## Background
A university space robotics laboratory studies how a machine could prospect on the Moon and on asteroids, where low gravity gives wheels little grip and a sampler pushes its carrier off the ground. It needs a six-legged space mining robot with wheel and claw feet, for tests indoors on dry sand and rough rock. In the laboratory's stand, one vertical 1.5 mm wire below a load cell carries five sixths of the robot's weight, payload included.

## Goals
- Walk, roll straight ahead and hold on to rock, and change between these without help.
- Carry a 0.5 kg sampler on the body.
- Roll at 0.25 m/s or more.
- Draw in on rough rock with at least 25 N in total at each gripping foot.
- Run for 0.4 h on a charge, at an average of 45 W from 11.1 V.
- Pass over stones 70 mm high.
- Let anyone nearby cut all drives by hand at once, and cut them too when the radio link is lost.
- Let the battery be changed without removing any electronics, and a leg without opening the body.

## Constraints
- Two robots a year, each built to order.
- In its working stance it fits on a 650 mm square of the sand bed.
- At most 4.5 kg without the sampler.
- With the sampler on, it must stand on three feet without the wire for the minute that hooking up takes.
- The price aim is 12,000 euros each.
- The maker is a small prototype workshop. One fitter does the assembly, and there is no money for moulds or press tools.

## Design

## What the wire leaves on each foot
The units add up to about 3.9 kg: body 1.11, hips 0.39, upper links 0.76, claw feet 0.95 and wheel feet 0.67. An allowance of 3.4 kg would be 0.5 kg too low, so I state 3.9 and calculate with it. With the sampler that is 4.4 kg, or 43 N. The wire leaves 7.2 N, which is 2.4 N a foot on three feet. Without the wire it is 14.4 N. These are means: the sampler stands on the top plate, 80 mm off centre, so the most loaded foot carries about 4 N on the wire and 19 N without it.

A raised leg still weighs its full weight. A 0.315 kg claw foot held straight out, centred about 152 mm from the lift axis, needs 0.315 × 9.81 × 0.152 = 0.47 N m, and the link adds 0.04. That 0.51 N m is the steady case for the lift drive.

## Three wheels and three claws
A wheel and a claw on every foot would make it about 0.5 kg. The same sum then gives 0.79 N m, and six claw drives would be needed instead of three. So each leg gets one kind.

Three neighbouring legs of a kind would leave the body's centre outside their triangle. Alternating wheels and claws puts it inside both triangles, so the robot can stand on either set.

Steering motors above the wheels would line them up for rolling, but the hips already turn. With the claws down, two wheel legs swing 60 degrees in opposite directions and all three wheels are parallel. This saves the motors and uses the hip's range of -60 to +65 degrees right to its lower end.

## One servo for 21 joints
Swing, lift, knee and claw all use the same bought serial servo, 40 x 20 x 30 mm, rated 0.83 N m and 2.5 N m at stall. Buying one type in quantity suits the price better than building drives.

Two servos lie tail to tail in the upper link. Their tails are 30 mm long, and with the wall between them the axes are 62 mm apart. A 90 mm link would spread the stance by about 50 mm and raise the lift torque.

In the widest stance a claw stands 62 cos 22° + 149 sin 7° = 76 mm from its lift axis.

- **Lift:** 4 N × 0.076 m = 0.30 N m on the wire. Without it, 19 N gives 1.4 N m, which is over the rating and under stall. For hooking up, the controller therefore stands it on its wheels alone, with the claws raised, the wheel legs straight out from the body, their upper links raised 13 degrees and their feet leaned in 16. Each wheel is then midway under its upper link, at most 31 mm from the lift and knee axes: 19 N × 0.031 m = 0.59 N m. A claw with its middle midway under its upper link would stand on its outer finger, about 70 mm from the lift axis. On the wire, an outward push at a friction of 1 makes it 4 N × (0.076 + 0.13) m = 0.82 N m. The foot's own weight, 3.1 N at 68 mm, takes 0.21 N m off that and leaves 0.61 N m, against 0.83.
- **Knee:** even at a friction of 1, 4 N × (0.148 + 0.018) m = 0.66 N m on the wire.
- **Swing:** 4 N at about 128 mm is 0.51 N m.

Each swing, lift and knee joint is a closed fork. The servo's horn drives one plate, and an acetal bush in the other runs on the rear stub, so the output doesn't carry the leg on one side.

## Hips and links without moulds
A bent hip bracket would tilt its bush with every error of the bend: one degree moves the plate 0.5 mm at 28 mm. I use four flat 3 mm plates of 6061-T6 instead, laser-cut and milled. Grooves in them, 0.8 mm deep, take the ends of an 8 mm milled cross, which sets both axes square.

Links and foot brackets are sintered PA12, because they need pockets, slots and lead holders and only a few are made. The link's side walls are 1.8 and 2.2 mm. Nylon is soft for a horn, so the foot's horn pocket has a rim up to the horn's top, and epoxy fills the play.

## One servo, three fingers
Three servos in a claw would let each finger find its own grip, but would add two servos to every claw foot. One servo turns a disc with three crank pins at 12 mm radius. Each pin pushes a link, a guided knuckle and a second link against a finger's head.

With the blocks flat, the first link acts 10.9 mm from the servo's axis: 0.83 / 3 / 0.0109 = 25 N per finger. The finger's levers, 16 mm above its pivot and 31.4 mm below, turn that into 13 N at the spines, or 39 N a foot before friction.

There is no differential, so a finger that meets rock alone takes everything. With the claw shut, the lever is 6.9 mm and its links carry 120 N, or 360 N at stall. The claw's torque limit is therefore set at the rating. Links and disc are aluminium, pins are turned stainless, and fingers and knuckles are PA12. Every hole for a pin is reamed.

## Spines that find the rock
A rubber pad would depend on friction, and 2.4 N gives little. Each finger carries a resin block with twelve hardened steel spines that lean 15 degrees inward. Each slides 3 mm on its own spring, from 0.15 to 0.6 N, so the spines follow an uneven face. On the wire, 2.4 N equals the preload of only 16 spines, so it is the claw's pull that seats them.

An acetal plate guides each needle and wipes sand off it. It is no seal, and the blocks must be opened and cleaned after work in fine dust.

## A wheel that doesn't hang on its motor
The 80 mm tyre runs on a sealed 25 x 37 x 7 bearing in its middle plane. The bearing sits on a nylon cup that holds the gear motor inside the wheel, so the motor's 4 mm shaft is spared the weight. The shaft still keeps the wheel from sliding off, and takes part of a side push, because a single bearing lets the wheel tilt a little. At 9.9 V the motor makes 90 × 9.9 / 12 = 74 rpm, which is 0.31 m/s. Its rated 0.25 N m is 6.25 N at the tread, so on the wire the wheel slips first. Off the wire that push alone puts 0.93 N m on the knee, over its rating, so hard pulls there must be short.

## Body, battery and leads
Two 2 mm aluminium plates clamp the six swing servos, which set the 30 mm gap. Printed side plates join them between the corners. The top plate carries two rope loops to the wire, and spare holes for the sampler.

Four boards sit on a tray under the body, and the battery on its own door in that tray. The pack holds 11.1 × 2.2 = 24.4 Wh. All drives at their rating draw 21 × 0.6 + 3 × 0.45 = 14 A, and about 41 A with all blocked and the claws' torque limit off, behind a 40 A fuse.

One three-wire bus serves each leg, in loops long enough for every joint's range. The drive relay's coil is in series with the main switch, the stop plug and the controller's watchdog.

## Building it and taking it apart
The swing servos and side plates go on the bottom plate, then the top plate and the ropes. Each leg is built aside, lowered on to its swing spline and closed with the lower hip plate. Tray and battery go in from below, and the leads are plugged in through the top opening.

To change a leg, the fitter pulls the bus plugs out of its swing, lift and knee servos, parts the coupler in a wheel's lead, and takes out the four screws of the swing servo. The bus stays on the body. The leg then slides out of open slots in both plates.

## Check against the brief
- **Walk, roll, hold and change over:** met in layout, with no spare swing at -60 degrees. Holding on rock is to be tested.
- **0.5 kg sampler:** met on the wire, with 0.30 N m at the lift when standing, 0.61 N m with the worst side push and 0.51 N m for a raised leg, against 0.83.
- **0.25 m/s:** met by calculation on hard ground, 0.31 m/s on a low battery without load. At 0.25 m/s each motor still has 0.95 × 9.9 / 12 × (1 - 0.25 / 0.31) = 0.15 N m, or 3.8 N at the tread, nearly all that the most loaded foot carries on the wire; loose sand is to be tested.
- **25 N grip:** 39 N before friction, to be tested.
- **0.4 h at 45 W:** met; 18 of 24.4 Wh.
- **70 mm stones:** met under the body. The door's screws are 108 mm up and the lowest lead loops about 80 mm. When it rolls, the claws must be held out nearly level to clear such stones.
- **Stop:** met by plug and watchdog. The servos have no brakes, so the legs fold when power goes. Safety for hands under the body is not met yet: during hooking up and battery changes a rest 100 mm high, open below the battery door, must stand under the body, which then sinks about 10 mm and can't come down on a hand.
- **Battery and leg changes:** met, with two screws and four screws, but the battery can't be changed safely until there is a rest.
- **650 mm square:** met, about 560 mm with all feet down.
- **4.5 kg:** met at an estimated 3.9 kg, to be weighed.
- **A minute off the wire:** met by calculation in the hooking-up stance, on the wheels: 19 N × 0.031 m = 0.59 N m, against 0.83. It is not met in the widest stance, where torque is over the rating, and under stall only while the feet don't push sideways. On the wheels, too, a hard sideways push can still exceed stall: at a friction of 1, if the wheel can't roll, it makes 19 N × (0.031 + 0.13) m = 3.1 N m, against 2.5. The rest must therefore also stop the body sideways; that push and the heating are to be tested.
- **Two a year, no moulds or press tools:** met.
- **12,000 euros:** not costed; the prices of all parts and the fitter's hours have yet to be added up. One servo type, three claw drives instead of nine, no steering motors and parts without tooling serve it.

## What comes next
Two things hold up the robot's release:
1. Try the hooking-up stance for a minute with the sampler on.
2. Design the rest, which the model below doesn't have, and try it by cutting the power above it. To be worked out are its way in and out past the lead loops, which hang lower than its top, and how it carries the body on both sides of the battery door and stops it sideways.

design.py (build123d, millimetres) builds the pieces and their assembly, and ends with product, the parts list, where each made piece names the folder of its shop programs. Part 1 of 3:

FILE: design.py
"""Six-legged space mining robot: three wheel feet and three spine anchors on a hexagonal body."""

import math
from collections import defaultdict

from build123d import *


# ---- Bus servo. Its own frame: output on +z, the long end of the case toward -x.
SERVO_L, SERVO_W, SERVO_H, SERVO_NOSE = 40, 20, 30, 10  # nose: from the axis to the near end
SERVO_FACE = SERVO_H / 2
SHELL_FROM, SHELL_TO, SHELL_WALL = -8.5, 7, 1  # aluminium middle shell
BOSS_D, BOSS_H = 12, 2  # pilots round the output and the rear stub
SHAFT_D, SHAFT_ROOT, SHAFT_TOP = 8, 11, 17.3
SPLINE_D, SPLINE_ROOT_D, SPLINE_TEETH, SPLINE_TOP = 5.9, 5.4, 25, 20.8  # standard 25T servo spline
STUB_D, STUB_END = 5, 22.5
AXIS_THREAD = 7  # depth of the M3 holes in output and stub
SERVO_SCREWS, SERVO_THREAD = [(-21, -6.5), (-21, 6.5)], 5.5  # M2, in both faces
SOCKET_X, SOCKET_Z, SOCKET_DEEP = -3, -11, 4  # one in each flank
PLUG_W, PLUG_T, PLUG_L, PLUG_GRIP = 8, 3.6, 9, 0.02
PLUG_LEAD = 13.7  # the lead runs through the plug along the flank, so far from the servo's middle
HORN_HUB_D, HORN_TIP_D, HORN_ARM, HORN_T = 8.4, 5.4, 14.5, 2.5

# ---- Forks: every leg joint has a horn plate and an idler plate.
FORK_IN, FORK_T = 18.5, 3  # inner face from the middle plane; thickness
FORK_OUT = FORK_IN + FORK_T
HORN_SINK, HORN_PLAY, PRINT_PLAY = 1.4, 0.1, 0.15  # play a side in a milled and in a printed pocket
HORN_TOP = FORK_OUT - HORN_SINK + HORN_T
BUSH_D, BUSH_GRIP, BUSH_BORE, BUSH_L, BUSH_FLANGE_D, BUSH_FLANGE_T = 8, 0.1, 5.2, 4.2, 10, 0.6  # the seat is knurled
M2_CLEAR, M2_SINK, M3_CLEAR = 2.4, 4.5, 3.4
LEAD_IN, FINE_LEAD_IN = 0.5, 0.3
PILOT = {2.2: 1.7, 2.9: 2.3, 3.5: 2.8}  # for thread-forming screws in nylon and resin
CLEAR = {2.2: 2.6, 2.9: 3.4, 3.5: 4}
LEAD_D = 3  # the servo bus, three thin-walled cores of 20 AWG, and the wheel motors' six-core leads
THIN_LEAD_D, BATTERY_LEAD_D, BEND = 2, 3.5, 3  # the last is the least radius of a bend, in diameters
HOLDER_L, HOLDER_W, HOLDER_LIP, HOLDER_MOUTH = 4, 6.5, 2.5, 0.7  # lugs that grip the leads; the mouth in diameters

# ---- Body. Its frame: the centre, midway between the plates.
BODY_Z = 130
BODY_FLATS, OPENING_FLATS, PLATE_T, PLATE_CORNER = 232, 116, 2, 2
HIP_RADIUS = 118
CORNERS, SIDES = range(30, 390, 60), range(0, 360, 60)
SIDE_AT, SIDE_L, SIDE_T, SIDE_WEB, SIDE_RIM = 104, 50, 6.5, 2, 3
HOLE_PITCH, SPARE_AT, SMALL_HOLE = 21, 80, 2.5
PEG_D, PEG_H, INSERT_D, INSERT_L = 2.2, 1.8, 3, 4  # heat-set inserts M2
BRIDLE_HOLES, BRIDLE_APEX, LINE_TOP = [(66, 0), (14, -70)], 140, 200  # each loop also takes the hole opposite
ROPE_D, ROPE_STOP_D, ROPE_STOP_L, ROPE_STOP_AT = 1.2, 3, 4, 4.5  # nylon-coated; stops swaged on beside the holes keep it from sliding
ROPE_Z = 13.2  # where the loops cross under the top plate
FERRULE_D, FERRULE_BORE, FERRULE_L = 8, 4, 14  # joins both loops to the line
SWITCH_SIDE, SWITCH_CUT = 60, (19.2, 13)  # cut-out of a 21 x 15 rocker switch
BATTERY_AT, BATTERY_SIZE, BATTERY_R = (-53, 0), (34, 104, 24), 3
STRAP_W, STRAP_T, STRAP_Y, FOAM_T = 12, 1, 32, 2
HATCH_D, TRAY_D, TRAY_T, TRAY_SCREW_AT, TRAY_NOTCH = 182, 204, 1.5, 96.5, (17, 20)  # the boards come out from below on a tray
DOOR_WINDOW, DOOR_SIZE, DOOR_R, DOOR_SCREW_Y = (38, 107), (46, 134), 14, 60  # the battery comes out alone, on a door in the tray
CLINCH_D, CLINCH_BODY_D, CLINCH_H, CLINCH_SHANK = 4.2, 6.3, 1.5, 0.9  # self-clinching nut M3
TRAY_Z = -SERVO_FACE - PLATE_T - TRAY_T
KEYHOLE_Y, KEYHOLE_Z = -13.5, 7  # each side plate grips the leads that leave the body
TEE_D, TEE_L, TEE_AT = 6, 6, -7  # behind it, the swing servo's spur leaves the bus
COUPLER_AT, COUPLER_WAY, COUPLER_SIZE = (25, -3, -4), (3, 3, -4), (11, 4.5, 9)  # in each wheel's lead, outside its side plate
STOP_AT, STOP_WAY, STOP_SIZE = (15, 90, 131), (-1, -1, 3), (8, 6, 9)  # the stop plug stands above the legs; its cord keeps it on the line
ANTENNA_AT, ANTENNA_WAY, ANTENNA_D, ANTENNA_L = (66, 101, 35), (-3, 1, 1.5), 3, 34

# ---- Boards: centre on the tray, size, and the middle and turn of each socket on the board
# The sockets of all leads that leave the tray lie in the top plate's opening, clear of the bridle.
BOARD_T, BOARD_R, BOARD_HOLE, BOARD_EDGE = 1.6, 3, 3.2, 4
STANDOFF_D, STANDOFF_L = 4.2, 6  # self-clinching M3
BOARD_Z = TRAY_Z + STANDOFF_L
BOARDS = {
    "Servo board": ((43, 0), (52, 112)),
    "Controller board": ((-8, -18), (48, 66)),
    "Wheel board": ((-8, 49), (48, 66)),
    "Regulator board": ((-8, -67), (48, 30)),
}
SOCKETS = {
    "Servo board": {"battery": (-12, -10, 0), "wheels": (-15, 42, 0), "panel": (7, 30, 0), "regulator": (-21.5, -41, 90), "control": (-14.5, 0, 0),
                    "front left": (-17, 9, 0), "rear left": (-17, 20, 0), "rear": (-17, 31, 0), "front": (8, -17, 0), "front right": (8, 9, 0), "rear right": (8, 20, 0)},
    "Controller board": {"supply": (19, -17, 90), "control": (12, 6, 0), "wheels": (0, 26, 90)},
    "Wheel board": {"supply": (18, 12, 90), "control": (0, -26, 90), "front left": (-18, -10, 90), "rear": (-9, -10, 90), "front right": (14, -10, 90)},
    "Regulator board": {"in": (19, 0, 90), "out": (-19, 0, 270)},
}
RADIO_AT = (-6, -28, 4.3)  # the antenna's socket on the controller board
FUSE_AT, FUSE_PEG = (-10, -18.5), 2.4  # the main fuse's holder on the servo board
VH_PITCH, VH_W, VH_BASE, VH_POST, VH_HOLE, VH_POST_H, VH_H = 3.96, 6.5, 3.2, 1.14, 1.7, 10.9, 16.5  # JST VH; the last is the mated height
XH_PITCH, XH_W, XH_WALL, XH_SOCKET_H, XH_H = 2.5, 5.75, 0.8, 7, 9.8  # JST XH
XT60_L, XT60_W, XT60_H, XT60_PLUG_H, XT60_PITCH, XT60_HOLE = 15.6, 8.2, 15, 8, 7.2, 4.5

# ---- Corners of the leads' ways through the body. All stay over 3 mm from the bridle
BUS_WAYS = {
    "front": [(47, -35, 13), (40, -67, 10)],
    "front right": [(63, 45, 9), (75, 19, 10)],
    "rear right": [(46, 43, 12), (53, 55, 5)],
    "rear": [(9, 47, 12), (-14, 67, 1)],
    "rear left": [(8, 19, 13), (-5, 18, 5), (-37, 16, 15), (-74, 14, 9)],
    "front left": [(8, 9, 13), (-12, -13, -6), (-33, -53, -6)],
}
WHEEL_WAYS = {"front right": [(28, 50, 5), (58, 35, 4), (78, 3, 6)], "rear": [(-23, 58, 6)], "front left": [(-28, 14, 5), (-32, -22, 1), (-33, -54, -1)]}
BATTERY_WAYS = {"black plastic": [(12, -23, 22), (12, -26, 4), (-26, -41, 3.5)], "red plastic": [(19, -24, 21), (10, -31, 7), (-26, -47, 3.5)]}

# ---- Hip. Its frame: on the swing axis, x outward along the leg.
HIP_L = 52  # swing axis to lift axis
CROSS_AT, CROSS_T, CROSS_UPRIGHT_W, CROSS_LEVEL_W, CROSS_R, CROSS_HOLE = 28, 8, 19, 25, 2.5, 20
CROSS_SINK, CROSS_PLAY, CROSS_SCREW_Y, CROSS_THREAD = 0.8, 0.1, 6, 7
CROSS_SPAN = FORK_IN + CROSS_SINK
SWING_TAIL, SWING_TAIL_W, SWING_W, SWING_R = 10, 21, 26, 5
LIFT_TAIL, LIFT_NOSE, LIFT_R = 11.5, 33, 3

# ---- Upper link. Its frame: on the lift axis, x toward the knee, horns on -y.
LINK_L = 62
LINK_HALF, LINK_TOP, LINK_BOTTOM, LINK_R, LINK_PLAY = 17.2, 15, 12.2, 2.5, 0.2
LINK_WAY_W, LINK_WAY_H = 28, 2.6  # hollow under the roof
LINK_SLOT = (10, 4.4)  # over and under each socket
# Leads cross the roof midway, where neither the hip (up to x = 25) nor the foot's wall (from x = 48) closes on it
ROOF_HOLDER_Y, ROOF_HOLDER_Z = LINK_HALF - HOLDER_L / 2, LINK_TOP + 2
CHANNEL_FROM, CHANNEL_GRIP, CHANNEL_Z = 38, 48, 13.2  # the claw's lead lies sunk in the roof under the foot's wall
KNEE_STOP_X, KNEE_STOP_W, KNEE_STOP_H = (-6, 1), 8, 3.2  # under the claw's link: the disc of a folded leg lands on it, clear of plug and bus

# ---- Foot bracket. Its frame: on the knee axis, the foot toward -z, the front wall on +x.
FOOT_HALF, FOOT_TOP, FOOT_DEPTH, FOOT_BASE_T, FOOT_WALL, FOOT_WALL_TOP = 20, 23, 51, 9, 2.2, 10
FOOT_SINK, FOOT_SCREW_X, FOOT_SCREW_Z, CHEEK_EDGE_R = 0.8, 11.5, 46.5, 1.2
HORN_RIM = 2.5  # round the horn's pocket, up to the horn's top: 14 MPa on its flank at stall
TOP_SLOT, TOP_SLOT_AT, SIDE_SLOT, SIDE_SLOT_AT = (7, 29), 15.5, (13, 4.5), (7, 13)
LOW_SLOT, LOW_SLOT_AT = (7, 28), 26  # wheel legs only
TOOL_SCREWS = [(x, y) for x in (-13, 13) for y in (-5, 5)]
TOOL_PILOT_D, TOOL_PILOT_H = 9, 3
FOOT_GROOVE = (5, 8.5, 13.5)  # depth, from, to: takes the lead under the upper link when the knee is folded
FOOT_GROOVE_CHAMFER = 2.5  # the lead stays free when the link lies on the core

# ---- Anchor. Sizes are radii from the foot's axis and depths under the knee; the first finger lies on +x.
FINGERS, POSTS = (0, 120, 240), (60, 180, 300)
DISC_D, DISC_T, SEAT_DEPTH, SLEEVE_DEPTH, SLEEVE_WALL, DISC_HOLDER_AT = 84, 4, 58, 82, 1.8, 28
DISC_PAD_H = 2  # between foot and disc: room for the lift servo's plug when the knee is folded
DISC_DEPTH = FOOT_DEPTH + DISC_PAD_H
POST_AT, POST_D, SPIGOT_D, SPIGOT_H, FRAME_DEPTH, FRAME_T, FRAME_HOLE = 36, 12, 7, 1, 109, 5, 20
POST_HOLLOW_D, POST_HOLLOW_L = 7, 22  # from below
ANCHOR_TWIST = 8  # of the first finger, from the knee's axis
CLAW_SERVO_DEPTH = SEAT_DEPTH + SERVO_FACE
ROUND_HORN_D, ROUND_HORN_HOLES, ROUND_HORN_ANGLES = 20, 14, range(45, 360, 90)  # standard round 25T horn with four M2 holes
DRIVE_DEPTH, DRIVE_T, DRIVE_HOLE, DRIVE_LOBE_R = CLAW_SERVO_DEPTH + HORN_TOP, 4, 6.2, 4
# The crank's angles count from the finger's radius. At the servo's torque limit three gripping blocks give 13 N each when flat and 20 N when shut, less friction;
# a finger that grips alone puts 120 N into its links, and 360 N if the servo stalls. All pins of the linkage are greased (PTFE grease).
CRANK_R, CRANK_ANGLE, CRANK_SHUT, CRANK_OPEN = 12, 60, 40, 105
CHAIN_Y = 9  # the links run beside the finger's radius, so that link 1 pushes within 6 degrees of their line while it grips
CRANK_PIN_D, CRANK_GRIP, JOURNAL_D, RUNNING_PLAY, CRANK_HEAD_D = 4, 0.05, 5, 0.04, 7  # the shank is knurled
LINK1_L, LINK1_T, LINK1_BIG_R, LINK1_GAP, EYE_R = 15, 4, 4.5, 0.3, 3.2
LINK2_L, LINK2_W, LINK2_END, LINK2_R, SLOT_DEEP, SLOT_PLAY = 8.5, 9, 4, 3.9, 3.7, 0.3
LINK3_L, LINK3_T, LINK3_BIG_R, LINK3_TILT = 11, 3, 6.5, 2  # it stays within 9 degrees of level
LINK_DEPTH = DRIVE_DEPTH + DRIVE_T + LINK1_GAP + LINK1_T / 2
GUIDE_FROM, GUIDE_TO, GUIDE_T, GUIDE_H, GUIDE_PLAY = 10, 24, 2, 3, 0.2  # two ribs on the frame guide link 2
RUNNER_T, RUNNER_H = 1.2, 1.5  # under link 2, between these ribs
PIN_D, SHAFT_PLAY, PIN_HEAD_D, PIN_HEAD_T = 3, 0.01, 5, 1.2  # every hole for a pin is reamed
CLIP_GROOVE, CLIP_D, CLIP_T, CLIP_MOUTH, CLIP_PLAY, PIN_END = 2.3, 6, 0.6, 1.94, 0.4, 1.2  # DIN 6799 2.3
BEARING_D, BEARING_W, BEARING_INNER_D, BEARING_FLANGE_D, BEARING_GRIP = 10, 4, 5.2, 11.5, 0.01  # flanged bearing F623
SLIDER_AT = CRANK_R * math.cos(math.radians(CRANK_ANGLE)) + math.sqrt(LINK1_L**2 - (CRANK_R * math.sin(math.radians(CRANK_ANGLE)) - CHAIN_Y) ** 2)
HEAD_AT = SLIDER_AT + LINK2_L + LINK3_L * math.cos(math.radians(LINK3_TILT))
HEAD_DEPTH = LINK_DEPTH - LINK3_L * math.sin(math.radians(LINK3_TILT))
HEAD_Y, HEAD_W, HEAD_R, HEAD_GAP = CHAIN_Y - (BEARING_W - LINK3_T) / 2, 13, 5, 5  # the finger's fork
PIVOT_AT, PIVOT_DEPTH, PIVOT_R, LUG_W = 34, 117.5, 4.5, 4.5
FINGER_W, FINGER_FOOT_W, FINGER_FOOT_T, FINGER_FROM, FINGER_TO, FINGER_RIB_TO, FINGER_RIB_T = 14, 20, 3, 25, 41, 48, 2.5
LUG_OUT = FINGER_W / 2 + PRINT_PLAY + LUG_W
PAD_FROM, PAD_L, PAD_W, PAD_DEPTH, PAD_T, PAD_R, LIMIT_T = 22.5, 35, 38, 129, 13, 3.5, 2
PAD_SCREWS, LIMIT_SCREWS = [(29.5, 0), (37, 0)], [(42, -9.75), (42, 9.75)]  # among the spines, so that their heads stay off the rock
LIMIT_PEGS, LIMIT_PEG_D, LIMIT_PEG_L = [(26, 10), (53, 0)], 3, 1.6  # they put the limit plate's holes in line with the bores
SPINES = [(r, y) for r in (31, 37.5, 44) for y in (-14.5, -5, 5, 14.5)]  # so close that all rows reach flat rock until the claw is nearly shut
SPINE_LEAN, SPINE_TRAVEL, SPINE_BORE, SPINE_BORE_L = 15, 3, 3.2, 12
LIMIT_HOLE, LIMIT_PLAY = 2, 0.1  # the limit plate guides each needle and wipes the sand off it
NEEDLE_D, NEEDLE_L, NEEDLE_POINT, NEEDLE_TIP, SLIDER_D, SLIDER_TOP, STEM_D = LIMIT_HOLE - LIMIT_PLAY, 7.2, 2.6, 0.04, 3, 6.5, 1.9
SPRING_WIRE, SPRING_D, SPRING_COILS, SPRING_FREE = 0.2, 2.8, 6, 6.5  # 0.15 to 0.6 N: a third of the weight takes a foot's spines half in
SPRING_L = SPINE_BORE_L - SLIDER_TOP

# ---- Wheel unit. Depths under the knee; the bracket comes down on -y.
WHEEL_DEPTH, TYRE_D, TYRE_W, TYRE_R, RIM_D, RIM_WALL = 108, 80, 32, 6, 56, 2
MOTOR_D, MOTOR_L, MOTOR_FACE, MOTOR_BOSS_D, MOTOR_BOSS_H = 20, 49, 22, 7, 2.5  # 20 mm gear motor: gearbox 18, can 25, encoder 6
MOTOR_HOLES, MOTOR_SCREW, MOTOR_THREAD, MOTOR_CLEAR, MOTOR_SINK = 15, 2.5, 4.5, 2.9, 5.6
AXLE_D, AXLE_FLAT, AXLE_L = 4, 3.5, 9.5
BRACKET_AT, BRACKET_T, BRACKET_TOP_T, BRACKET_HALF, BRACKET_HOLDER_AT = -24, 6, 7, 17, 80
CUP_D, CUP_FLOOR, CUP_VENT = 28, 2.5, (11, 6)
WHEEL_BEARING_BORE, WHEEL_BEARING_D, WHEEL_BEARING_W, WHEEL_BEARING_INNER_D = 25, 37, 7, 28.8  # bearing 6805-2RS, sealed against the sand, in the tyre's middle plane
WHEEL_SEAT_GRIP, WHEEL_SEAT_WALL, CUP_PLAY, CUP_END_PLAY = 0.08, 2, 0.02, 0.4
MOTOR_BACK = MOTOR_FACE - MOTOR_L
ADAPTER_FLATS, ADAPTER_L, ADAPTER_FROM, ADAPTER_BORE_L, SET_SCREW_AT = 12, 13, MOTOR_FACE + 3, 7, 3.5  # 12 mm hexagon wheel drive
HUB_D, HUB_FLOOR = 19, 2
MOTOR_PLUG = (17, 5, 8)

# ---- Stance: corner, foot, how the foot is clocked, swing from the radius, lean of the foot (outward +), height over the ground
LEGS = {
    "front": (270, "claw", 90 + ANCHOR_TWIST, 24, -12, 0),
    "front right": (330, "wheel", 0, 14, -21, 0),
    "rear right": (30, "claw", ANCHOR_TWIST - 90, -28, 7, 0),
    "rear": (90, "wheel", 0, 31, -8, 0),
    "rear left": (150, "claw", ANCHOR_TWIST - 90, 4, 7, 19),
    "front left": (210, "wheel", 180, -24, -17, 0),
}
SWING_RANGE, LIFT_RANGE, KNEE_RANGE = (-60, 65), (-90, 100), {"wheel": (-140, 10), "claw": (-129, 10)}  # the foot's front wall and the anchor's disc end the knee's range

UP = (Align.CENTER, Align.CENTER, Align.MIN)
DOWN = (Align.CENTER, Align.CENTER, Align.MAX)


def polar(radius, angle):
    return radius * math.cos(math.radians(angle)), radius * math.sin(math.radians(angle))


def turned(points, angles):
    """The points, repeated round the z axis."""
    return [tuple(Vector(*p).rotate(Axis.Z, a))[:2] for a in angles for p in points]


def bore(at, along, d, depth):
    with Locations(Plane(at, z_dir=along)):
        Cylinder(d / 2, depth, align=UP, mode=Mode.SUBTRACT)


def countersink(at, along, d, head):
    with Locations(Plane(at, z_dir=along)):
        Cone(head / 2, d / 2, (head - d) / 2, align=UP, mode=Mode.SUBTRACT)


def seat(at, along, d, depth, lead_in=LEAD_IN):
    """A bore with a lead-in."""
    bore(at, along, d, depth)
    countersink(at, along, d, d + 2 * lead_in)


def flared_slot(mouth, width, depth, length, lead_in):
    """A slot with a lead-in. It runs along the x of the plane of its mouth, and goes in along that plane's z."""
    half = width / 2
    with BuildSketch(Plane(mouth.location * Plane.YZ.location), mode=Mode.PRIVATE) as section:
        Polygon((-half - lead_in, 0), (half + lead_in, 0), (half, lead_in), (half, depth), (-half, depth), (-half, lead_in), align=None)
    extrude(section.sketch, amount=length / 2, both=True, mode=Mode.SUBTRACT)


def block(xs, ys, zs, mode=Mode.ADD):
    with Locations((min(xs), min(ys), min(zs))):
        Box(*(abs(b - a) for a, b in (xs, ys, zs)), align=Align.MIN, mode=mode)


def keyhole(place, length, lip, d=LEAD_D):
    """It grips a lead, which runs along z and is pressed in from +x."""
    with Locations(place):
        Cylinder(d / 2, length, mode=Mode.SUBTRACT)
        Box(lip, HOLDER_MOUTH * d, length, align=(Align.MIN, Align.CENTER, Align.CENTER), mode=Mode.SUBTRACT)


def lead_holder(place, stalk):
    """A lug with a keyhole."""
    with Locations(place * Pos(-stalk, 0, 0)):
        Box(stalk + HOLDER_LIP, HOLDER_W, HOLDER_L, align=(Align.MIN, Align.CENTER, Align.CENTER))
    keyhole(place, HOLDER_L, HOLDER_LIP)


def lever(length, r0, r1):
    """The outline round two circles on the x axis."""
    angle = math.degrees(math.acos((r0 - r1) / length))
    (x0, y0), (x1, y1) = polar(r0, angle), polar(r1, angle)
    with BuildSketch(mode=Mode.PRIVATE) as outline:
        with BuildLine():
            ThreePointArc((x0, y0), (-r0, 0), (x0, -y0))
            Line((x0, -y0), (length + x1, -y1))
            ThreePointArc((length + x1, -y1), (length + r1, 0), (length + x1, y1))
            Line((length + x1, y1), (x0, y0))
        make_face()
    return outline.sketch


def spline_points(play=0.0):
    step = 180 / SPLINE_TEETH
    return [polar((SPLINE_ROOT_D if k % 2 else SPLINE_D) / 2 + play, k * step) for k in range(2 * SPLINE_TEETH)]


def spun(profile):
    """A solid of revolution about z from its (radius, z) corners."""
    with BuildPart() as part:
        with BuildSketch(Plane.XZ):
            Polygon(*profile, align=None)
        revolve(axis=Axis.Z)
    return part.part


def peg(d, start, end, lead_in=FINE_LEAD_IN):
    """A pin on the z axis, with a lead-in at its upper end."""
    return spun([(0, start), (d / 2, start), (d / 2, end - lead_in), (d / 2 - lead_in, end), (0, end)])


# ======== Standard parts

def make_button_screw(length):  # ISO 7380 M3
    with BuildPart() as screw:
        with BuildSketch(Plane.XZ):
            with BuildLine():
                Polyline((1.3, 1.65), (0, 1.65), (0, -length), (1.15, -length), (1.5, 0.35 - length), (1.5, 0), (2.85, 0), (2.85, 0.25))
                RadiusArc((2.85, 0.25), (1.3, 1.65), -3)
            make_face()
        revolve(axis=Axis.Z)
        with BuildSketch(Plane.XY.offset(0.6)):
            RegularPolygon(1, 6, major_radius=False)
        extrude(amount=2, mode=Mode.SUBTRACT)
    return screw.part


def make_flanged_screw():  # ISO 7380-2 M3 x 6
    with BuildPart() as screw:
        add(make_button_screw(6))
        Cylinder(3.45, 0.55, align=UP)
    return screw.part


def make_countersunk_screw(d, length):  # ISO 10642
    with BuildPart() as screw:
        add(spun([(0, 0), (0, -length), (0.4 * d, -length), (d / 2, 0.1 * d - length), (d / 2, -0.62 * d), (1.12 * d, 0)]))
        with BuildSketch():
            RegularPolygon(d / 3, 6, major_radius=False)
        extrude(amount=-d / 2, mode=Mode.SUBTRACT)
    return screw.part


def make_tapping_screw(d, length):  # pan head, thread-forming
    head, high, point, tip = 1.9 * d, 0.83 * d, 0.8 * d, 0.1 * d
    with BuildPart() as screw:
        add(spun([(0, high), (0, -length), (tip, -length), (d / 2, point - length), (d / 2, 0), (head / 2, 0), (head / 2, 0.55 * high), (head / 3, high)]))
        with BuildSketch(Plane.XY.offset(high)):
            Rectangle(head / 2, head / 8)
            Rectangle(head / 8, head / 2)
        extrude(amount=-0.6 * high, mode=Mode.SUBTRACT)
    return screw.part


def make_set_screw():  # ISO 4026 M3 x 4
    with BuildPart() as screw:
        add(spun([(0, 0), (0, -4), (1.15, -4), (1.5, -3.65), (1.5, 0)]))
        with BuildSketch():
            RegularPolygon(0.75, 6, major_radius=False)
        extrude(amount=-1.5, mode=Mode.SUBTRACT)
    return screw.part


def make_ring(outer, inner, height):
    with BuildPart() as ring:
        with BuildSketch():
            Circle(outer / 2)
            Circle(inner / 2, mode=Mode.SUBTRACT)
        extrude(amount=height)
    return ring.part


def make_insert():
    return spun([(1, 0), (1, -INSERT_L), (INSERT_D / 2, -INSERT_L), (INSERT_D / 2, 0)])


def make_clinch_nut():
    return spun([(1.5, -CLINCH_SHANK), (CLINCH_D / 2, -CLINCH_SHANK), (CLINCH_D / 2, 0), (CLINCH_BODY_D / 2, 0), (CLINCH_BODY_D / 2, CLINCH_H), (1.5, CLINCH_H)])


def make_e_clip():  # DIN 6799, open toward -x
    with BuildPart() as clip:
        with BuildSketch():
            Circle(CLIP_D / 2)
            Circle(CLIP_GROOVE / 2, mode=Mode.SUBTRACT)
            Rectangle(CLIP_D, CLIP_MOUTH, align=(Align.MAX, Align.CENTER), mode=Mode.SUBTRACT)
        extrude(amount=CLIP_T)
    return clip.part


def make_flanged_ring():  # outer ring of bearing F623, the flange on top
    inner, r, flange = BEARING_INNER_D / 2 + 0.05, BEARING_D / 2, BEARING_FLANGE_D / 2
    return spun([(inner, 0), (r - 0.15, 0), (r, 0.15), (r, LINK3_T), (flange, LINK3_T), (flange, BEARING_W), (inner, BEARING_W)])


# ======== Bought units

def servo_outline(inset=0):
    with BuildSketch(mode=Mode.PRIVATE) as outline:
        with Locations((SERVO_NOSE - SERVO_L / 2, 0)):
            RectangleRounded(SERVO_L - 2 * inset, SERVO_W - 2 * inset, 2 - inset)
    return outline.sketch


def plug_outline(grip=0):
    """Keyed by one cut corner."""
    w, t = PLUG_W / 2 + grip, PLUG_T / 2 + grip
    return [(-w, -t), (w, -t), (w, t - 1), (w - 1, t), (-w, t)]


def socket_plane(side):
    """The floor of the socket in one flank of a servo, z outward."""
    return Plane((SOCKET_X, side * (SERVO_W / 2 - SOCKET_DEEP), SOCKET_Z), x_dir=(1, 0, 0), z_dir=(0, side, 0))


def make_servo_shell():
    with BuildPart() as shell:
        with BuildSketch(Plane.XY.offset(SHELL_FROM)):
            add(servo_outline())
            add(servo_outline(SHELL_WALL), mode=Mode.SUBTRACT)
        extrude(amount=SHELL_TO - SHELL_FROM)
    return shell.part


def make_servo_case():
    shell = make_servo_shell()
    with BuildPart() as case:
        extrude(servo_outline(), amount=SERVO_FACE, both=True)
        add(shell, mode=Mode.SUBTRACT)
        boss = peg(BOSS_D, 0, SERVO_FACE + BOSS_H, LEAD_IN)
        add(boss)
        with Locations(Rot(180, 0, 0)):
            add([boss, peg(STUB_D, 0, STUB_END)])
        bore((0, 0, SHAFT_ROOT - 0.05), (0, 0, 1), SHAFT_D + 0.06, 10)
        bore((0, 0, -STUB_END), (0, 0, 1), 3, AXIS_THREAD)
        for side in (-1, 1):
            for x, y in SERVO_SCREWS:
                bore((x, y, side * SERVO_FACE), (0, 0, -side), 2, SERVO_THREAD)
            with BuildSketch(socket_plane(side)):
                Polygon(*plug_outline(), align=None)
            extrude(amount=SOCKET_DEEP, dir=(0, side, 0), mode=Mode.SUBTRACT)
    return case.part


def make_servo_output():
    with BuildPart() as output:
        with Locations((0, 0, SHAFT_ROOT)):
            Cylinder(SHAFT_D / 2, SHAFT_TOP - SHAFT_ROOT, align=UP)
        with BuildSketch(Plane.XY.offset(SHAFT_TOP)):
            Polygon(*spline_points(), align=None)
        extrude(amount=SPLINE_TOP - SHAFT_TOP)
        bore((0, 0, SPLINE_TOP), (0, 0, -1), 3, AXIS_THREAD)
    return output.part


def horn_hub():
    with Locations((0, 0, HORN_TOP - HORN_T)):
        Cylinder(HORN_HUB_D / 2, HORN_TOP - HORN_T - SHAFT_TOP - 0.2, align=DOWN)
    with BuildSketch(Plane.XY.offset(SHAFT_TOP), mode=Mode.PRIVATE) as spline:
        Polygon(*spline_points(0.02), align=None)
    extrude(spline.sketch, amount=SPLINE_TOP - SHAFT_TOP, mode=Mode.SUBTRACT)
    bore((0, 0, HORN_TOP), (0, 0, -1), 3.2, HORN_T)


def make_horn():
    with BuildPart() as horn:
        with BuildSketch(Plane.XY.offset(HORN_TOP)):
            add(lever(HORN_ARM, HORN_HUB_D / 2, HORN_TIP_D / 2))
        extrude(amount=-HORN_T)
        horn_hub()
        bore((HORN_ARM, 0, HORN_TOP), (0, 0, -1), 2, HORN_T)
    return horn.part


def round_horn_holes():
    return turned([(ROUND_HORN_HOLES / 2, 0)], ROUND_HORN_ANGLES)


def make_round_horn():
    with BuildPart() as horn:
        with Locations((0, 0, HORN_TOP)):
            Cylinder(ROUND_HORN_D / 2, HORN_T, align=DOWN)
        horn_hub()
        for x, y in round_horn_holes():
            bore((x, y, HORN_TOP), (0, 0, -1), 2, HORN_T)
    return horn.part


def make_bus_plug():
    with BuildPart() as plug:
        with BuildSketch():
            Polygon(*plug_outline(PLUG_GRIP), align=None)
        extrude(amount=PLUG_L)
    return plug.part


def make_gear_motor():  # its face on z = 0
    with BuildPart() as motor:
        Cylinder(MOTOR_D / 2, MOTOR_L, align=DOWN)
        chamfer(motor.edges().filter_by(GeomType.CIRCLE), 0.5)
        Cylinder(MOTOR_BOSS_D / 2, MOTOR_BOSS_H, align=UP)
        bore((0, 0, -6.05), (0, 0, 1), AXLE_D + 0.06, 10)
        for x in (-MOTOR_HOLES / 2, MOTOR_HOLES / 2):
            bore((x, 0, 0), (0, 0, -1), MOTOR_SCREW, MOTOR_THREAD)
        with Locations((0, 0, -MOTOR_L)):
            Box(MOTOR_PLUG[0], MOTOR_PLUG[1], SOCKET_DEEP, align=UP, mode=Mode.SUBTRACT)
    return motor.part


def make_motor_shaft():
    with BuildPart() as shaft:
        add(peg(AXLE_D, -6, AXLE_L))
        block((AXLE_FLAT - AXLE_D / 2, AXLE_D), (-AXLE_D, AXLE_D), (MOTOR_BOSS_H + 0.5, AXLE_L), Mode.SUBTRACT)
    return shaft.part


def make_motor_plug():
    with BuildPart() as plug:
        Box(MOTOR_PLUG[0] + 2 * PLUG_GRIP, MOTOR_PLUG[1] + 2 * PLUG_GRIP, MOTOR_PLUG[2], align=DOWN)
    return plug.part


def make_tyre():
    with BuildPart() as tyre:
        with BuildSketch(Plane.XZ) as section:
            with Locations((RIM_D / 2 + 0.03, 0)):
                Rectangle((TYRE_D - RIM_D) / 2 - 0.03, TYRE_W, align=(Align.MIN, Align.CENTER))
            fillet(section.vertices().group_by(Axis.X)[-1], TYRE_R)
            with Locations((TYRE_D / 2, -5), (TYRE_D / 2, 5)):
                Rectangle(2, 1.5, mode=Mode.SUBTRACT)
        revolve(axis=Axis.Z)
    return tyre.part


def make_battery():
    with BuildPart() as battery:
        Box(*BATTERY_SIZE, align=UP)
        fillet(battery.edges().filter_by(Axis.Y), BATTERY_R)
    return battery.part


def make_battery_pad():
    with BuildPart() as pad:
        Box(*BATTERY_SIZE[:2], FOAM_T, align=DOWN)
    return pad.part


def make_strap():
    wide, high = BATTERY_SIZE[0], BATTERY_SIZE[2] + FOAM_T + PLATE_T
    with BuildPart() as strap:
        with BuildSketch(Plane.XZ):
            with Locations((0, high / 2 - FOAM_T - PLATE_T)):
                RectangleRounded(wide + 2 * STRAP_T, high + 2 * STRAP_T, STRAP_T)
                Rectangle(wide, high, mode=Mode.SUBTRACT)
        extrude(amount=STRAP_W / 2, both=True)
    return strap.part


def xt60_outline(inset=0):
    a, b = XT60_L / 2 - inset, XT60_W / 2 - inset
    return [(a, b), (2.5 - a, b), (-a, b - 2.5), (-a, 2.5 - b), (2.5 - a, -b), (a, -b)]


def make_battery_socket():
    with BuildPart() as socket:
        with BuildSketch():
            Polygon(*xt60_outline(), align=None)
        extrude(amount=XT60_H)
        with BuildSketch(Plane.XY.offset(XT60_H)):
            Polygon(*xt60_outline(0.8), align=None)
        extrude(amount=-XT60_PLUG_H, mode=Mode.SUBTRACT)
        with GridLocations(XT60_PITCH, 0, 2, 1):
            Cylinder(XT60_HOLE / 2 - 0.1, 3, align=DOWN)
    return socket.part


def make_battery_plug():
    with BuildPart() as plug:
        with BuildSketch(Plane.XY.offset(XT60_H)):
            Polygon(*xt60_outline(), align=None)
        extrude(amount=XT60_PLUG_H)
        with BuildSketch(Plane.XY.offset(XT60_H)):
            Polygon(*xt60_outline(0.8 - PLUG_GRIP), align=None)
        extrude(amount=-XT60_PLUG_H)
    return plug.part


def make_leg_socket():
    with BuildPart() as socket:
        Box(3 * VH_PITCH, VH_W, VH_BASE, align=UP)
        block((-VH_PITCH, VH_PITCH), (VH_W / 2, VH_W / 2 + 1.2), (0, VH_POST_H - 1.5))  # the catch keys the plug
        with Locations((0, 0, VH_POST_H)), GridLocations(VH_PITCH, 0, 3, 1):
            Box(VH_POST, VH_POST, VH_POST_H + 3, align=DOWN)
    return socket.part


def make_leg_plug():
    with BuildPart() as plug:
        with BuildSketch(Plane.XY.offset(VH_BASE)):
            Rectangle(3 * VH_PITCH, VH_W - 0.2)
        extrude(amount=VH_H - VH_BASE)
        with GridLocations(VH_PITCH, 0, 3, 1):
            Box(VH_POST - 2 * PLUG_GRIP, VH_POST - 2 * PLUG_GRIP, VH_POST_H + 0.5, align=UP, mode=Mode.SUBTRACT)
    return plug.part


def xh_outline(pins, inset):
    with BuildSketch(mode=Mode.PRIVATE) as outline:
        Rectangle((pins + 1) * XH_PITCH - 2 * inset, XH_W - 2 * inset)
        if inset:  # two ribs key the plug
            with Locations((0, inset - XH_W / 2)), GridLocations((pins - 1) * XH_PITCH, 0, 2, 1):
                Rectangle(1, XH_WALL)
    return outline.sketch


def make_xh_socket(pins):  # without its solder pins
    with BuildPart() as socket:
        extrude(xh_outline(pins, 0), amount=XH_SOCKET_H)
        extrude(Pos(0, 0, XH_SOCKET_H - SOCKET_DEEP) * xh_outline(pins, XH_WALL), amount=SOCKET_DEEP, mode=Mode.SUBTRACT)
    return socket.part


def make_xh_plug(pins):
    with BuildPart() as plug:
        extrude(Pos(0, 0, XH_H) * xh_outline(pins, XH_WALL - PLUG_GRIP), amount=XH_SOCKET_H - SOCKET_DEEP - XH_H)
    return plug.part


def make_bus_tee():  # the bus runs along z, and the spur leaves on -x
    with BuildPart() as tee:
        Cylinder(TEE_D / 2, TEE_L)
        Cylinder(LEAD_D / 2, TEE_L, mode=Mode.SUBTRACT)
        bore((0, 0, 0), (-1, 0, 0), LEAD_D - 0.1, TEE_D)
    return tee.part


def make_lead_coupler():  # the lead runs along z; both halves as one
    with BuildPart() as coupler:
        Box(*COUPLER_SIZE, align=UP)
        chamfer(coupler.edges().filter_by(Axis.Z).group_by(Axis.Y)[-1], 1)
    return coupler.part


def make_stop_socket():  # its mouth on z = 0
    with BuildPart() as socket:
        Box(*STOP_SIZE, align=DOWN)
        extrude(xh_outline(2, XH_WALL), amount=-SOCKET_DEEP, mode=Mode.SUBTRACT)
    return socket.part


def make_stop_plug():  # a wire loop joins its two contacts
    with BuildPart() as plug:
        Box(*STOP_SIZE, align=UP)
        extrude(xh_outline(2, XH_WALL - PLUG_GRIP), amount=-SOCKET_DEEP)
    return plug.part


def make_switch():  # the panel's face on z = 0
    with BuildPart() as switch:
        Box(21, 15, 2, align=UP)
        Box(19, 12.7, 11, align=DOWN)
        with BuildSketch(Plane.XZ):
            Polygon((-8, 2), (8, 2), (8, 5), (0, 3), (-8, 2.5), align=None)
        extrude(amount=5, both=True)
        with BuildSketch(Plane.XZ):  # catches
            Polygon((9.4, -SIDE_WEB), (9.4, -8), (10.1, -SIDE_WEB - 0.05), align=None)
            mirror(about=Plane.YZ)
        extrude(amount=3, both=True)
        with Locations((-3.5, 0, -11), (3.5, 0, -11)):
            Box(0.8, 4.8, 6, align=DOWN)
    return switch.part


# ======== Body

def servo_holes():
    return turned([(HIP_RADIUS + x, y) for x, y in SERVO_SCREWS], CORNERS)


def side_screw_holes():
    return turned([(SIDE_AT, -HOLE_PITCH), (SIDE_AT, HOLE_PITCH)], SIDES)


def tray_screw_holes():
    return turned([(TRAY_SCREW_AT, 0)], SIDES)


def board_holes(name):
    _, (wide, long) = BOARDS[name]
    return [(i * (wide / 2 - BOARD_EDGE), j * (long / 2 - BOARD_EDGE)) for i in (-1, 1) for j in (-1, 1)]


def standoff_holes():
    return [(at[0] + x, at[1] + y) for name, (at, _) in BOARDS.items() for x, y in board_holes(name)]


def body_outline():
    with BuildSketch(mode=Mode.PRIVATE) as outline:
        RegularPolygon(BODY_FLATS / 2, 6, major_radius=False, rotation=30)
        with PolarLocations(HIP_RADIUS + SERVO_NOSE, len(CORNERS), CORNERS[0]):  # a leg slides out with its swing servo
            SlotCenterToCenter(2 * SERVO_NOSE, BOSS_D + 0.2, mode=Mode.SUBTRACT)
        fillet(outline.vertices().sort_by_distance((0, 0, 0))[-2 * len(CORNERS):], PLATE_CORNER)
        with Locations(*servo_holes(), *side_screw_holes()):
            Circle(M2_CLEAR / 2, mode=Mode.SUBTRACT)
        with Locations(*turned([(SIDE_AT, 0)], SIDES)):
            Circle(SMALL_HOLE / 2, mode=Mode.SUBTRACT)
    return outline.sketch


def make_top_plate():  # the outer face is on top
    with BuildPart() as plate:
        with BuildSketch():
            add(body_outline())
            with BuildSketch(mode=Mode.SUBTRACT) as opening:
                RegularPolygon(OPENING_FLATS / 2, 6, major_radius=False, rotation=30)
                fillet(opening.vertices(), 2)
            with Locations(*turned([(SPARE_AT, -HOLE_PITCH), (SPARE_AT, HOLE_PITCH)], SIDES), *turned(BRIDLE_HOLES, (0, 180))):
                Circle(SMALL_HOLE / 2, mode=Mode.SUBTRACT)
        extrude(amount=PLATE_T)
        for x, y in servo_holes() + side_screw_holes():
            countersink((x, y, PLATE_T), (0, 0, -1), M2_CLEAR, M2_SINK)
    return plate.part


def make_bottom_plate():  # the outer face lies on z = 0
    with BuildPart() as plate:
        with BuildSketch():
            add(body_outline())
            Circle(HATCH_D / 2, mode=Mode.SUBTRACT)
            with Locations(*tray_screw_holes()):
                Circle(CLINCH_D / 2, mode=Mode.SUBTRACT)
        extrude(amount=PLATE_T)
        for x, y in servo_holes() + side_screw_holes():
            countersink((x, y, 0), (0, 0, 1), M2_CLEAR, M2_SINK)
    return plate.part


def door_screw_holes():
    return [(BATTERY_AT[0], y) for y in (-DOOR_SCREW_Y, DOOR_SCREW_Y)]


def make_tray():  # the outer face lies on z = 0
    with BuildPart() as tray:
        with BuildSketch():
            Circle(TRAY_D / 2)
            with PolarLocations(TRAY_D / 2, len(CORNERS), CORNERS[0]):  # notches over the swing servos' screws
                RectangleRounded(*TRAY_NOTCH, 3, mode=Mode.SUBTRACT)
            with Locations(*tray_screw_holes()):
                Circle(M3_CLEAR / 2, mode=Mode.SUBTRACT)
            with Locations(*standoff_holes()):
                Circle(STANDOFF_D / 2, mode=Mode.SUBTRACT)
            with Locations(*door_screw_holes()):
                Circle(CLINCH_D / 2, mode=Mode.SUBTRACT)
            with Locations(BATTERY_AT):
                RectangleRounded(*DOOR_WINDOW, 2, mode=Mode.SUBTRACT)
        extrude(amount=TRAY_T)
    return tray.part


def make_battery_door():  # the outer face lies on z = 0
    with BuildPart() as door:
        with BuildSketch():
            RectangleRounded(*DOOR_SIZE, DOOR_R)
            with GridLocations(0, 2 * DOOR_SCREW_Y, 1, 2):
                Circle(M3_CLEAR / 2, mode=Mode.SUBTRACT)
            with GridLocations(BATTERY_SIZE[0] + 2, 2 * STRAP_Y, 2, 2):
                SlotOverall(STRAP_W + 4, 2, rotation=90, mode=Mode.SUBTRACT)
        extrude(amount=TRAY_T)
    return door.part


def side_keyhole(side, y=KEYHOLE_Y):
    """A lead's place in a side plate, open to its upper (+1) or lower (-1) edge; z points outward."""
    return Plane((0, y, side * KEYHOLE_Z), x_dir=(0, 0, side), z_dir=(1, 0, 0)).location


def make_side_plate(switch=False):  # its smooth face on +x
    with BuildPart() as plate:
        Box(SIDE_T, SIDE_L, SERVO_H)
        fillet(plate.edges().filter_by(Axis.Z), 2)
        keyhole(side_keyhole(-1), SIDE_T, SERVO_FACE)
        for y in (KEYHOLE_Y, -KEYHOLE_Y) if switch else (KEYHOLE_Y,):  # antenna and stop lead, or a wheel's lead
            keyhole(side_keyhole(1, y), SIDE_T, SERVO_FACE, THIN_LEAD_D if switch else LEAD_D)
        hollow = HOLE_PITCH - 3.5
        block((-SIDE_T / 2, SIDE_T / 2 - SIDE_WEB), (-hollow, hollow), (SIDE_RIM - SERVO_FACE, SERVO_FACE - SIDE_RIM), Mode.SUBTRACT)
        with Locations(Pos(), Rot(180, 0, 0)):
            add(peg(PEG_D, SERVO_FACE, SERVO_FACE + PEG_H, LEAD_IN))
        for y in (-HOLE_PITCH, HOLE_PITCH):
            for side in (-1, 1):
                bore((0, y, side * SERVO_FACE), (0, 0, -side), INSERT_D, INSERT_L)
                bore((0, y, side * SERVO_FACE), (0, 0, -side), M2_CLEAR, INSERT_L + 1.5)
        if switch:
            Box(SIDE_T, *SWITCH_CUT, mode=Mode.SUBTRACT)
    return plate.part


def make_switch_plate():
    return make_side_plate(switch=True)


def make_board(name):
    with BuildPart() as board:
        with BuildSketch():
            RectangleRounded(*BOARDS[name][1], BOARD_R)
            with Locations(*board_holes(name)):
                Circle(BOARD_HOLE / 2, mode=Mode.SUBTRACT)
            if "battery" in SOCKETS[name]:
                with Locations(SOCKETS[name]["battery"][:2]), GridLocations(XT60_PITCH, 0, 2, 1):
                    Circle(XT60_HOLE / 2, mode=Mode.SUBTRACT)
                with Locations(*[SOCKETS[name][leg][:2] for leg in LEGS]), GridLocations(VH_PITCH, 0, 3, 1):
                    Circle(VH_HOLE / 2, mode=Mode.SUBTRACT)
                with Locations(FUSE_AT):
                    Circle(FUSE_PEG / 2, mode=Mode.SUBTRACT)
        extrude(amount=BOARD_T)
    return board.part


def make_servo_board():
    return make_board("Servo board")


def make_controller_board():
    return make_board("Controller board")


def make_wheel_board():
    return make_board("Wheel board")


def make_regulator_board():
    return make_board("Regulator board")


# ======== Legs. Fork plates and cheeks lie with the inner face on z = 0 and the horn's arm on +x.

def horn_pocket(play=HORN_PLAY):
    return lever(HORN_ARM, HORN_HUB_D / 2 + play, HORN_TIP_D / 2 + play)


def joint_seat(horn, play, top=FORK_T):
    """Cuts the seat of a horn or of an idler bush in the plate being built."""
    if horn:
        extrude(Pos(0, 0, FORK_T - HORN_SINK) * horn_pocket(play), amount=HORN_T, dir=(0, 0, 1), mode=Mode.SUBTRACT)
        extrude(Pos(0, 0, top - FINE_LEAD_IN) * horn_pocket(play), amount=FINE_LEAD_IN, taper=-45, mode=Mode.SUBTRACT)
        bore((0, 0, 0), (0, 0, 1), HORN_HUB_D + 2 * play, FORK_T - HORN_SINK)
        bore((HORN_ARM, 0, 0), (0, 0, 1), M2_CLEAR, FORK_T)
        countersink((HORN_ARM, 0, 0), (0, 0, 1), M2_CLEAR, M2_SINK)
    else:
        seat((0, 0, FORK_T), (0, 0, -1), BUSH_D, FORK_T, FINE_LEAD_IN)


def swing_outline():
    nose = CROSS_AT + CROSS_T / 2
    with BuildSketch(mode=Mode.PRIVATE) as outline:
        Polygon((-SWING_TAIL, -SWING_TAIL_W / 2), (nose, -SWING_W / 2), (nose, SWING_W / 2), (-SWING_TAIL, SWING_TAIL_W / 2), align=None)
        fillet(outline.vertices().group_by(Axis.X)[0], SWING_R)
        fillet(outline.vertices().group_by(Axis.X)[-1], 1.5)
    return outline.sketch


def lift_outline():
    with BuildSketch(mode=Mode.PRIVATE) as outline:
        with Locations(((LIFT_NOSE - LIFT_TAIL) / 2, 0)):
            RectangleRounded(LIFT_NOSE + LIFT_TAIL, CROSS_LEVEL_W, LIFT_R)
    return outline.sketch


def make_hip_plate(outline, cross_at, horn):
    with BuildPart() as plate:
        extrude(outline, amount=FORK_T, dir=(0, 0, 1))
        flared_slot(Plane((cross_at, 0, 0), x_dir=(0, 1, 0), z_dir=(0, 0, 1)), CROSS_T + CROSS_PLAY, CROSS_SINK, 2 * SWING_W, FINE_LEAD_IN)  # for the cross
        for y in (-CROSS_SCREW_Y, CROSS_SCREW_Y):
            bore((cross_at, y, 0), (0, 0, 1), M3_CLEAR, FORK_T)
        joint_seat(horn, HORN_PLAY)
    return plate.part


def make_swing_horn_plate():
    return make_hip_plate(swing_outline(), CROSS_AT, True)


def make_swing_idler_plate():
    return make_hip_plate(swing_outline(), CROSS_AT, False)


def make_lift_horn_plate():
    return make_hip_plate(lift_outline(), HIP_L - CROSS_AT, True)


def make_lift_idler_plate():
    return make_hip_plate(lift_outline(), HIP_L - CROSS_AT, False)


def cross_outline():  # the level arm on x, the upright arm on y
    with BuildSketch(mode=Mode.PRIVATE) as outline:
        Rectangle(2 * CROSS_SPAN, CROSS_LEVEL_W)
        Rectangle(CROSS_UPRIGHT_W, 2 * CROSS_SPAN)
        fillet(outline.vertices().sort_by_distance((0, 0, 0))[:4], CROSS_R + 1)
    return outline.sketch


def cross_holes():
    """Mouth and direction of the eight tapped holes."""
    ways = [Vector(1, 0, 0).rotate(Axis.Z, a) for a in (0, 90, 180, 270)]
    return [(w * CROSS_SPAN + w.rotate(Axis.Z, 90) * y, -w) for w in ways for y in (-CROSS_SCREW_Y, CROSS_SCREW_Y)]


def make_hip_cross():
    with BuildPart() as cross:
        extrude(cross_outline(), amount=CROSS_T / 2, both=True)
        Cylinder(CROSS_HOLE / 2, CROSS_T, mode=Mode.SUBTRACT)
        for at, along in cross_holes():
            bore(at, along, 3, CROSS_THREAD)
            bore(at, along, 2.5, CROSS_THREAD + 1.5)
    return cross.part


def idler_bush_profile():  # the flange bears on z = 0
    r, inner = (BUSH_D + BUSH_GRIP) / 2, BUSH_BORE / 2
    return [(inner + FINE_LEAD_IN, -BUSH_L), (r - 0.4, -BUSH_L), (r, 0.8 - BUSH_L), (r, 0), (BUSH_FLANGE_D / 2, 0), (BUSH_FLANGE_D / 2, BUSH_FLANGE_T),
            (inner, BUSH_FLANGE_T), (inner, FINE_LEAD_IN - BUSH_L)]


def make_idler_bush():
    return spun(idler_bush_profile())


def link_servo_planes():
    """The lift servo and the knee servo in the upper link."""
    return Plane((0, 0, 0), x_dir=(-1, 0, 0), z_dir=(0, -1, 0)), Plane((LINK_L, 0, 0), x_dir=(1, 0, 0), z_dir=(0, -1, 0))

def roof_holder(side):
    """A lead's place across the link's roof; z points toward the horns."""
    return Plane((LINK_L / 2, side * ROOF_HOLDER_Y, ROOF_HOLDER_Z), x_dir=(0, 0, 1), z_dir=(0, -1, 0)).location


def make_upper_link(claw=False):
    half = SERVO_W / 2 + LINK_PLAY
    with BuildPart() as link:
        block((-SERVO_NOSE, LINK_L + SERVO_NOSE), (-LINK_HALF, LINK_HALF), (-LINK_BOTTOM, LINK_TOP))
        fillet(link.edges().filter_by(Axis.Y).group_by(Axis.Z)[-1], LINK_R)
        for plane in link_servo_planes():
            with BuildSketch(plane.offset(-SERVO_FACE)):  # the servo slides in from the end, up to the middle wall
                with Locations((SERVO_NOSE - SERVO_L / 2, 0)):
                    Rectangle(SERVO_L + 0.2, 2 * half)
            extrude(amount=SERVO_H + 2 * LINK_PLAY, mode=Mode.SUBTRACT)
            with BuildSketch(Plane(plane.from_local_coords((SERVO_NOSE, 0, LINK_PLAY)), x_dir=plane.z_dir, z_dir=-plane.x_dir)):  # lead-in
                Rectangle(SERVO_H + 2 * (LINK_PLAY + LEAD_IN), 2 * (half + LEAD_IN))
            extrude(amount=LEAD_IN, taper=45, mode=Mode.SUBTRACT)
            with BuildSketch(plane):  # forks for its two pilots
                with Locations((SERVO_NOSE, 0)):
                    SlotCenterToCenter(2 * SERVO_NOSE, BOSS_D + 2 * LINK_PLAY)
            extrude(amount=LINK_HALF, both=True, mode=Mode.SUBTRACT)
            for x, y in SERVO_SCREWS:
                mouth = plane.from_local_coords((x, y, -LINK_HALF))
                bore(mouth, plane.z_dir, M2_CLEAR, 3)
                countersink(mouth, plane.z_dir, M2_CLEAR, M2_SINK)
            with BuildSketch():
                with Locations((plane.from_local_coords((SOCKET_X, 0, 0)).X, -SOCKET_Z)):
                    RectangleRounded(*LINK_SLOT, 1)
            extrude(amount=LINK_TOP, both=True, mode=Mode.SUBTRACT)
        block((0, LINK_L), (-LINK_WAY_W / 2, LINK_WAY_W / 2), (half, half + LINK_WAY_H), Mode.SUBTRACT)
        lead_holder(roof_holder(-1 if claw else 1), ROOF_HOLDER_Z - LINK_TOP)
        if claw:
            end = LINK_L + SOCKET_X - LINK_SLOT[0] / 2
            block((CHANNEL_FROM - 1.5, end), (-SOCKET_Z - HOLDER_W / 2, LINK_WAY_W / 2), (half, LINK_TOP))
            keyhole(Plane(((CHANNEL_FROM + end) / 2, -SOCKET_Z, CHANNEL_Z), x_dir=(0, 0, 1), z_dir=(1, 0, 0)).location, end - CHANNEL_FROM, HOLDER_LIP)
            block((CHANNEL_FROM, CHANNEL_GRIP), (-SOCKET_Z - LEAD_D / 2 - 0.3, LEAD_D / 2 + 0.3 - SOCKET_Z), (CHANNEL_Z - LEAD_D / 2 - 0.1, LINK_TOP), Mode.SUBTRACT)  # where it rises
            block(KNEE_STOP_X, (-KNEE_STOP_W / 2, KNEE_STOP_W / 2), (-LINK_BOTTOM - KNEE_STOP_H, -LINK_BOTTOM))
    return link.part


def make_claw_upper_link():
    return make_upper_link(claw=True)


def make_cheek(horn, low_slot):
    wall = FOOT_HALF if horn else -FOOT_HALF  # the edge that takes the front wall
    with BuildPart() as cheek:
        with BuildSketch() as outline:
            with Locations(((FOOT_DEPTH - FOOT_TOP) / 2, 0)):
                Rectangle(FOOT_DEPTH + FOOT_TOP, 2 * FOOT_HALF)
            fillet(outline.vertices().group_by(Axis.X)[0], 4)
            fillet(outline.vertices().group_by(Axis.X)[-1], 2)
            with Locations((-TOP_SLOT_AT, 0)):
                RectangleRounded(*TOP_SLOT, 2, mode=Mode.SUBTRACT)
            with Locations(*[(SIDE_SLOT_AT[0], y * SIDE_SLOT_AT[1]) for y in (-1, 1)]):
                RectangleRounded(*SIDE_SLOT, 1.5, mode=Mode.SUBTRACT)
            if low_slot:
                with Locations((LOW_SLOT_AT, 0)):
                    RectangleRounded(*LOW_SLOT, 2, mode=Mode.SUBTRACT)
            with Locations((FOOT_SCREW_Z, -FOOT_SCREW_X), (FOOT_SCREW_Z, FOOT_SCREW_X)):
                Circle(CLEAR[2.9] / 2, mode=Mode.SUBTRACT)
        extrude(amount=FORK_T)
        fillet(cheek.faces().sort_by(Axis.Z)[-1].outer_wire().edges(), CHEEK_EDGE_R)
        # rebates for the base and the front wall
        block((FOOT_DEPTH - FOOT_BASE_T - 0.1, FOOT_DEPTH), (-FOOT_HALF, FOOT_HALF), (0, FOOT_SINK), Mode.SUBTRACT)
        block((-FOOT_WALL_TOP - 0.2, FOOT_DEPTH), (wall, wall - math.copysign(FOOT_WALL + 0.1, wall)), (0, FOOT_SINK), Mode.SUBTRACT)
        if horn:
            extrude(Pos(0, 0, FORK_T) * horn_pocket(HORN_RIM), amount=HORN_T - HORN_SINK, taper=30)
        joint_seat(horn, PRINT_PLAY, HORN_TOP - FORK_IN)
    return cheek.part


def make_claw_horn_cheek():
    return make_cheek(True, False)


def make_claw_idler_cheek():
    return make_cheek(False, False)


def make_wheel_horn_cheek():
    return make_cheek(True, True)


def make_wheel_idler_cheek():
    return make_cheek(False, True)


def make_foot_core():
    inner, floor, half = FOOT_HALF - FOOT_WALL, FOOT_BASE_T - FOOT_DEPTH, FORK_IN + FOOT_SINK
    with BuildPart() as core:
        with BuildSketch(Plane.XZ):
            Polygon((-FOOT_HALF, -FOOT_DEPTH), (FOOT_HALF, -FOOT_DEPTH), (FOOT_HALF, FOOT_WALL_TOP), (inner, FOOT_WALL_TOP), (inner, floor),
                    (3 - FOOT_HALF, floor), (-FOOT_HALF, floor - 3), align=None)
        extrude(amount=half, both=True)
        with BuildSketch(Plane.XZ):  # gusset in the corner
            Polygon((inner, floor), (inner, floor + 6), (inner - 1.5, floor), align=None)
        extrude(amount=FORK_IN - 0.5, both=True)
        with BuildSketch(Plane.YZ.offset(FOOT_HALF)):  # small slot in the front wall
            with Locations((11, floor + 8)):
                SlotOverall(7, 2.2)
        extrude(amount=-FOOT_WALL, mode=Mode.SUBTRACT)
        groove = FOOT_GROOVE[0] - FOOT_HALF
        with BuildSketch(Plane.XZ.offset(-FOOT_GROOVE[2])):
            Polygon((-FOOT_HALF, -FOOT_DEPTH), (groove, -FOOT_DEPTH), (groove, floor - FOOT_GROOVE_CHAMFER), (groove + FOOT_GROOVE_CHAMFER, floor),
                    (-FOOT_HALF, floor), align=None)
        extrude(amount=FOOT_GROOVE[2] - FOOT_GROOVE[1], mode=Mode.SUBTRACT)
        seat((0, 0, -FOOT_DEPTH), (0, 0, 1), TOOL_PILOT_D + 0.3, FOOT_BASE_T)
        for x, y in TOOL_SCREWS:
            bore((x, y, -FOOT_DEPTH), (0, 0, 1), CLEAR[2.9], FOOT_BASE_T)
        for x in (-FOOT_SCREW_X, FOOT_SCREW_X):
            for side in (-1, 1):
                bore((x, side * half, -FOOT_SCREW_Z), (0, -side, 0), PILOT[2.9], 9)
    return core.part


# ======== Anchor

def tool_pilot():
    with Locations((0, 0, -FOOT_DEPTH)):
        add(peg(TOOL_PILOT_D, 0, TOOL_PILOT_H, LEAD_IN))


def disc_holder(side):
    """The lead's place on one side of the claw servo's plug; z points outward."""
    return Plane((side * DISC_HOLDER_AT, -PLUG_LEAD, -CLAW_SERVO_DEPTH - SOCKET_Z), x_dir=(0, 0, -1), z_dir=(side, 0, 0)).location
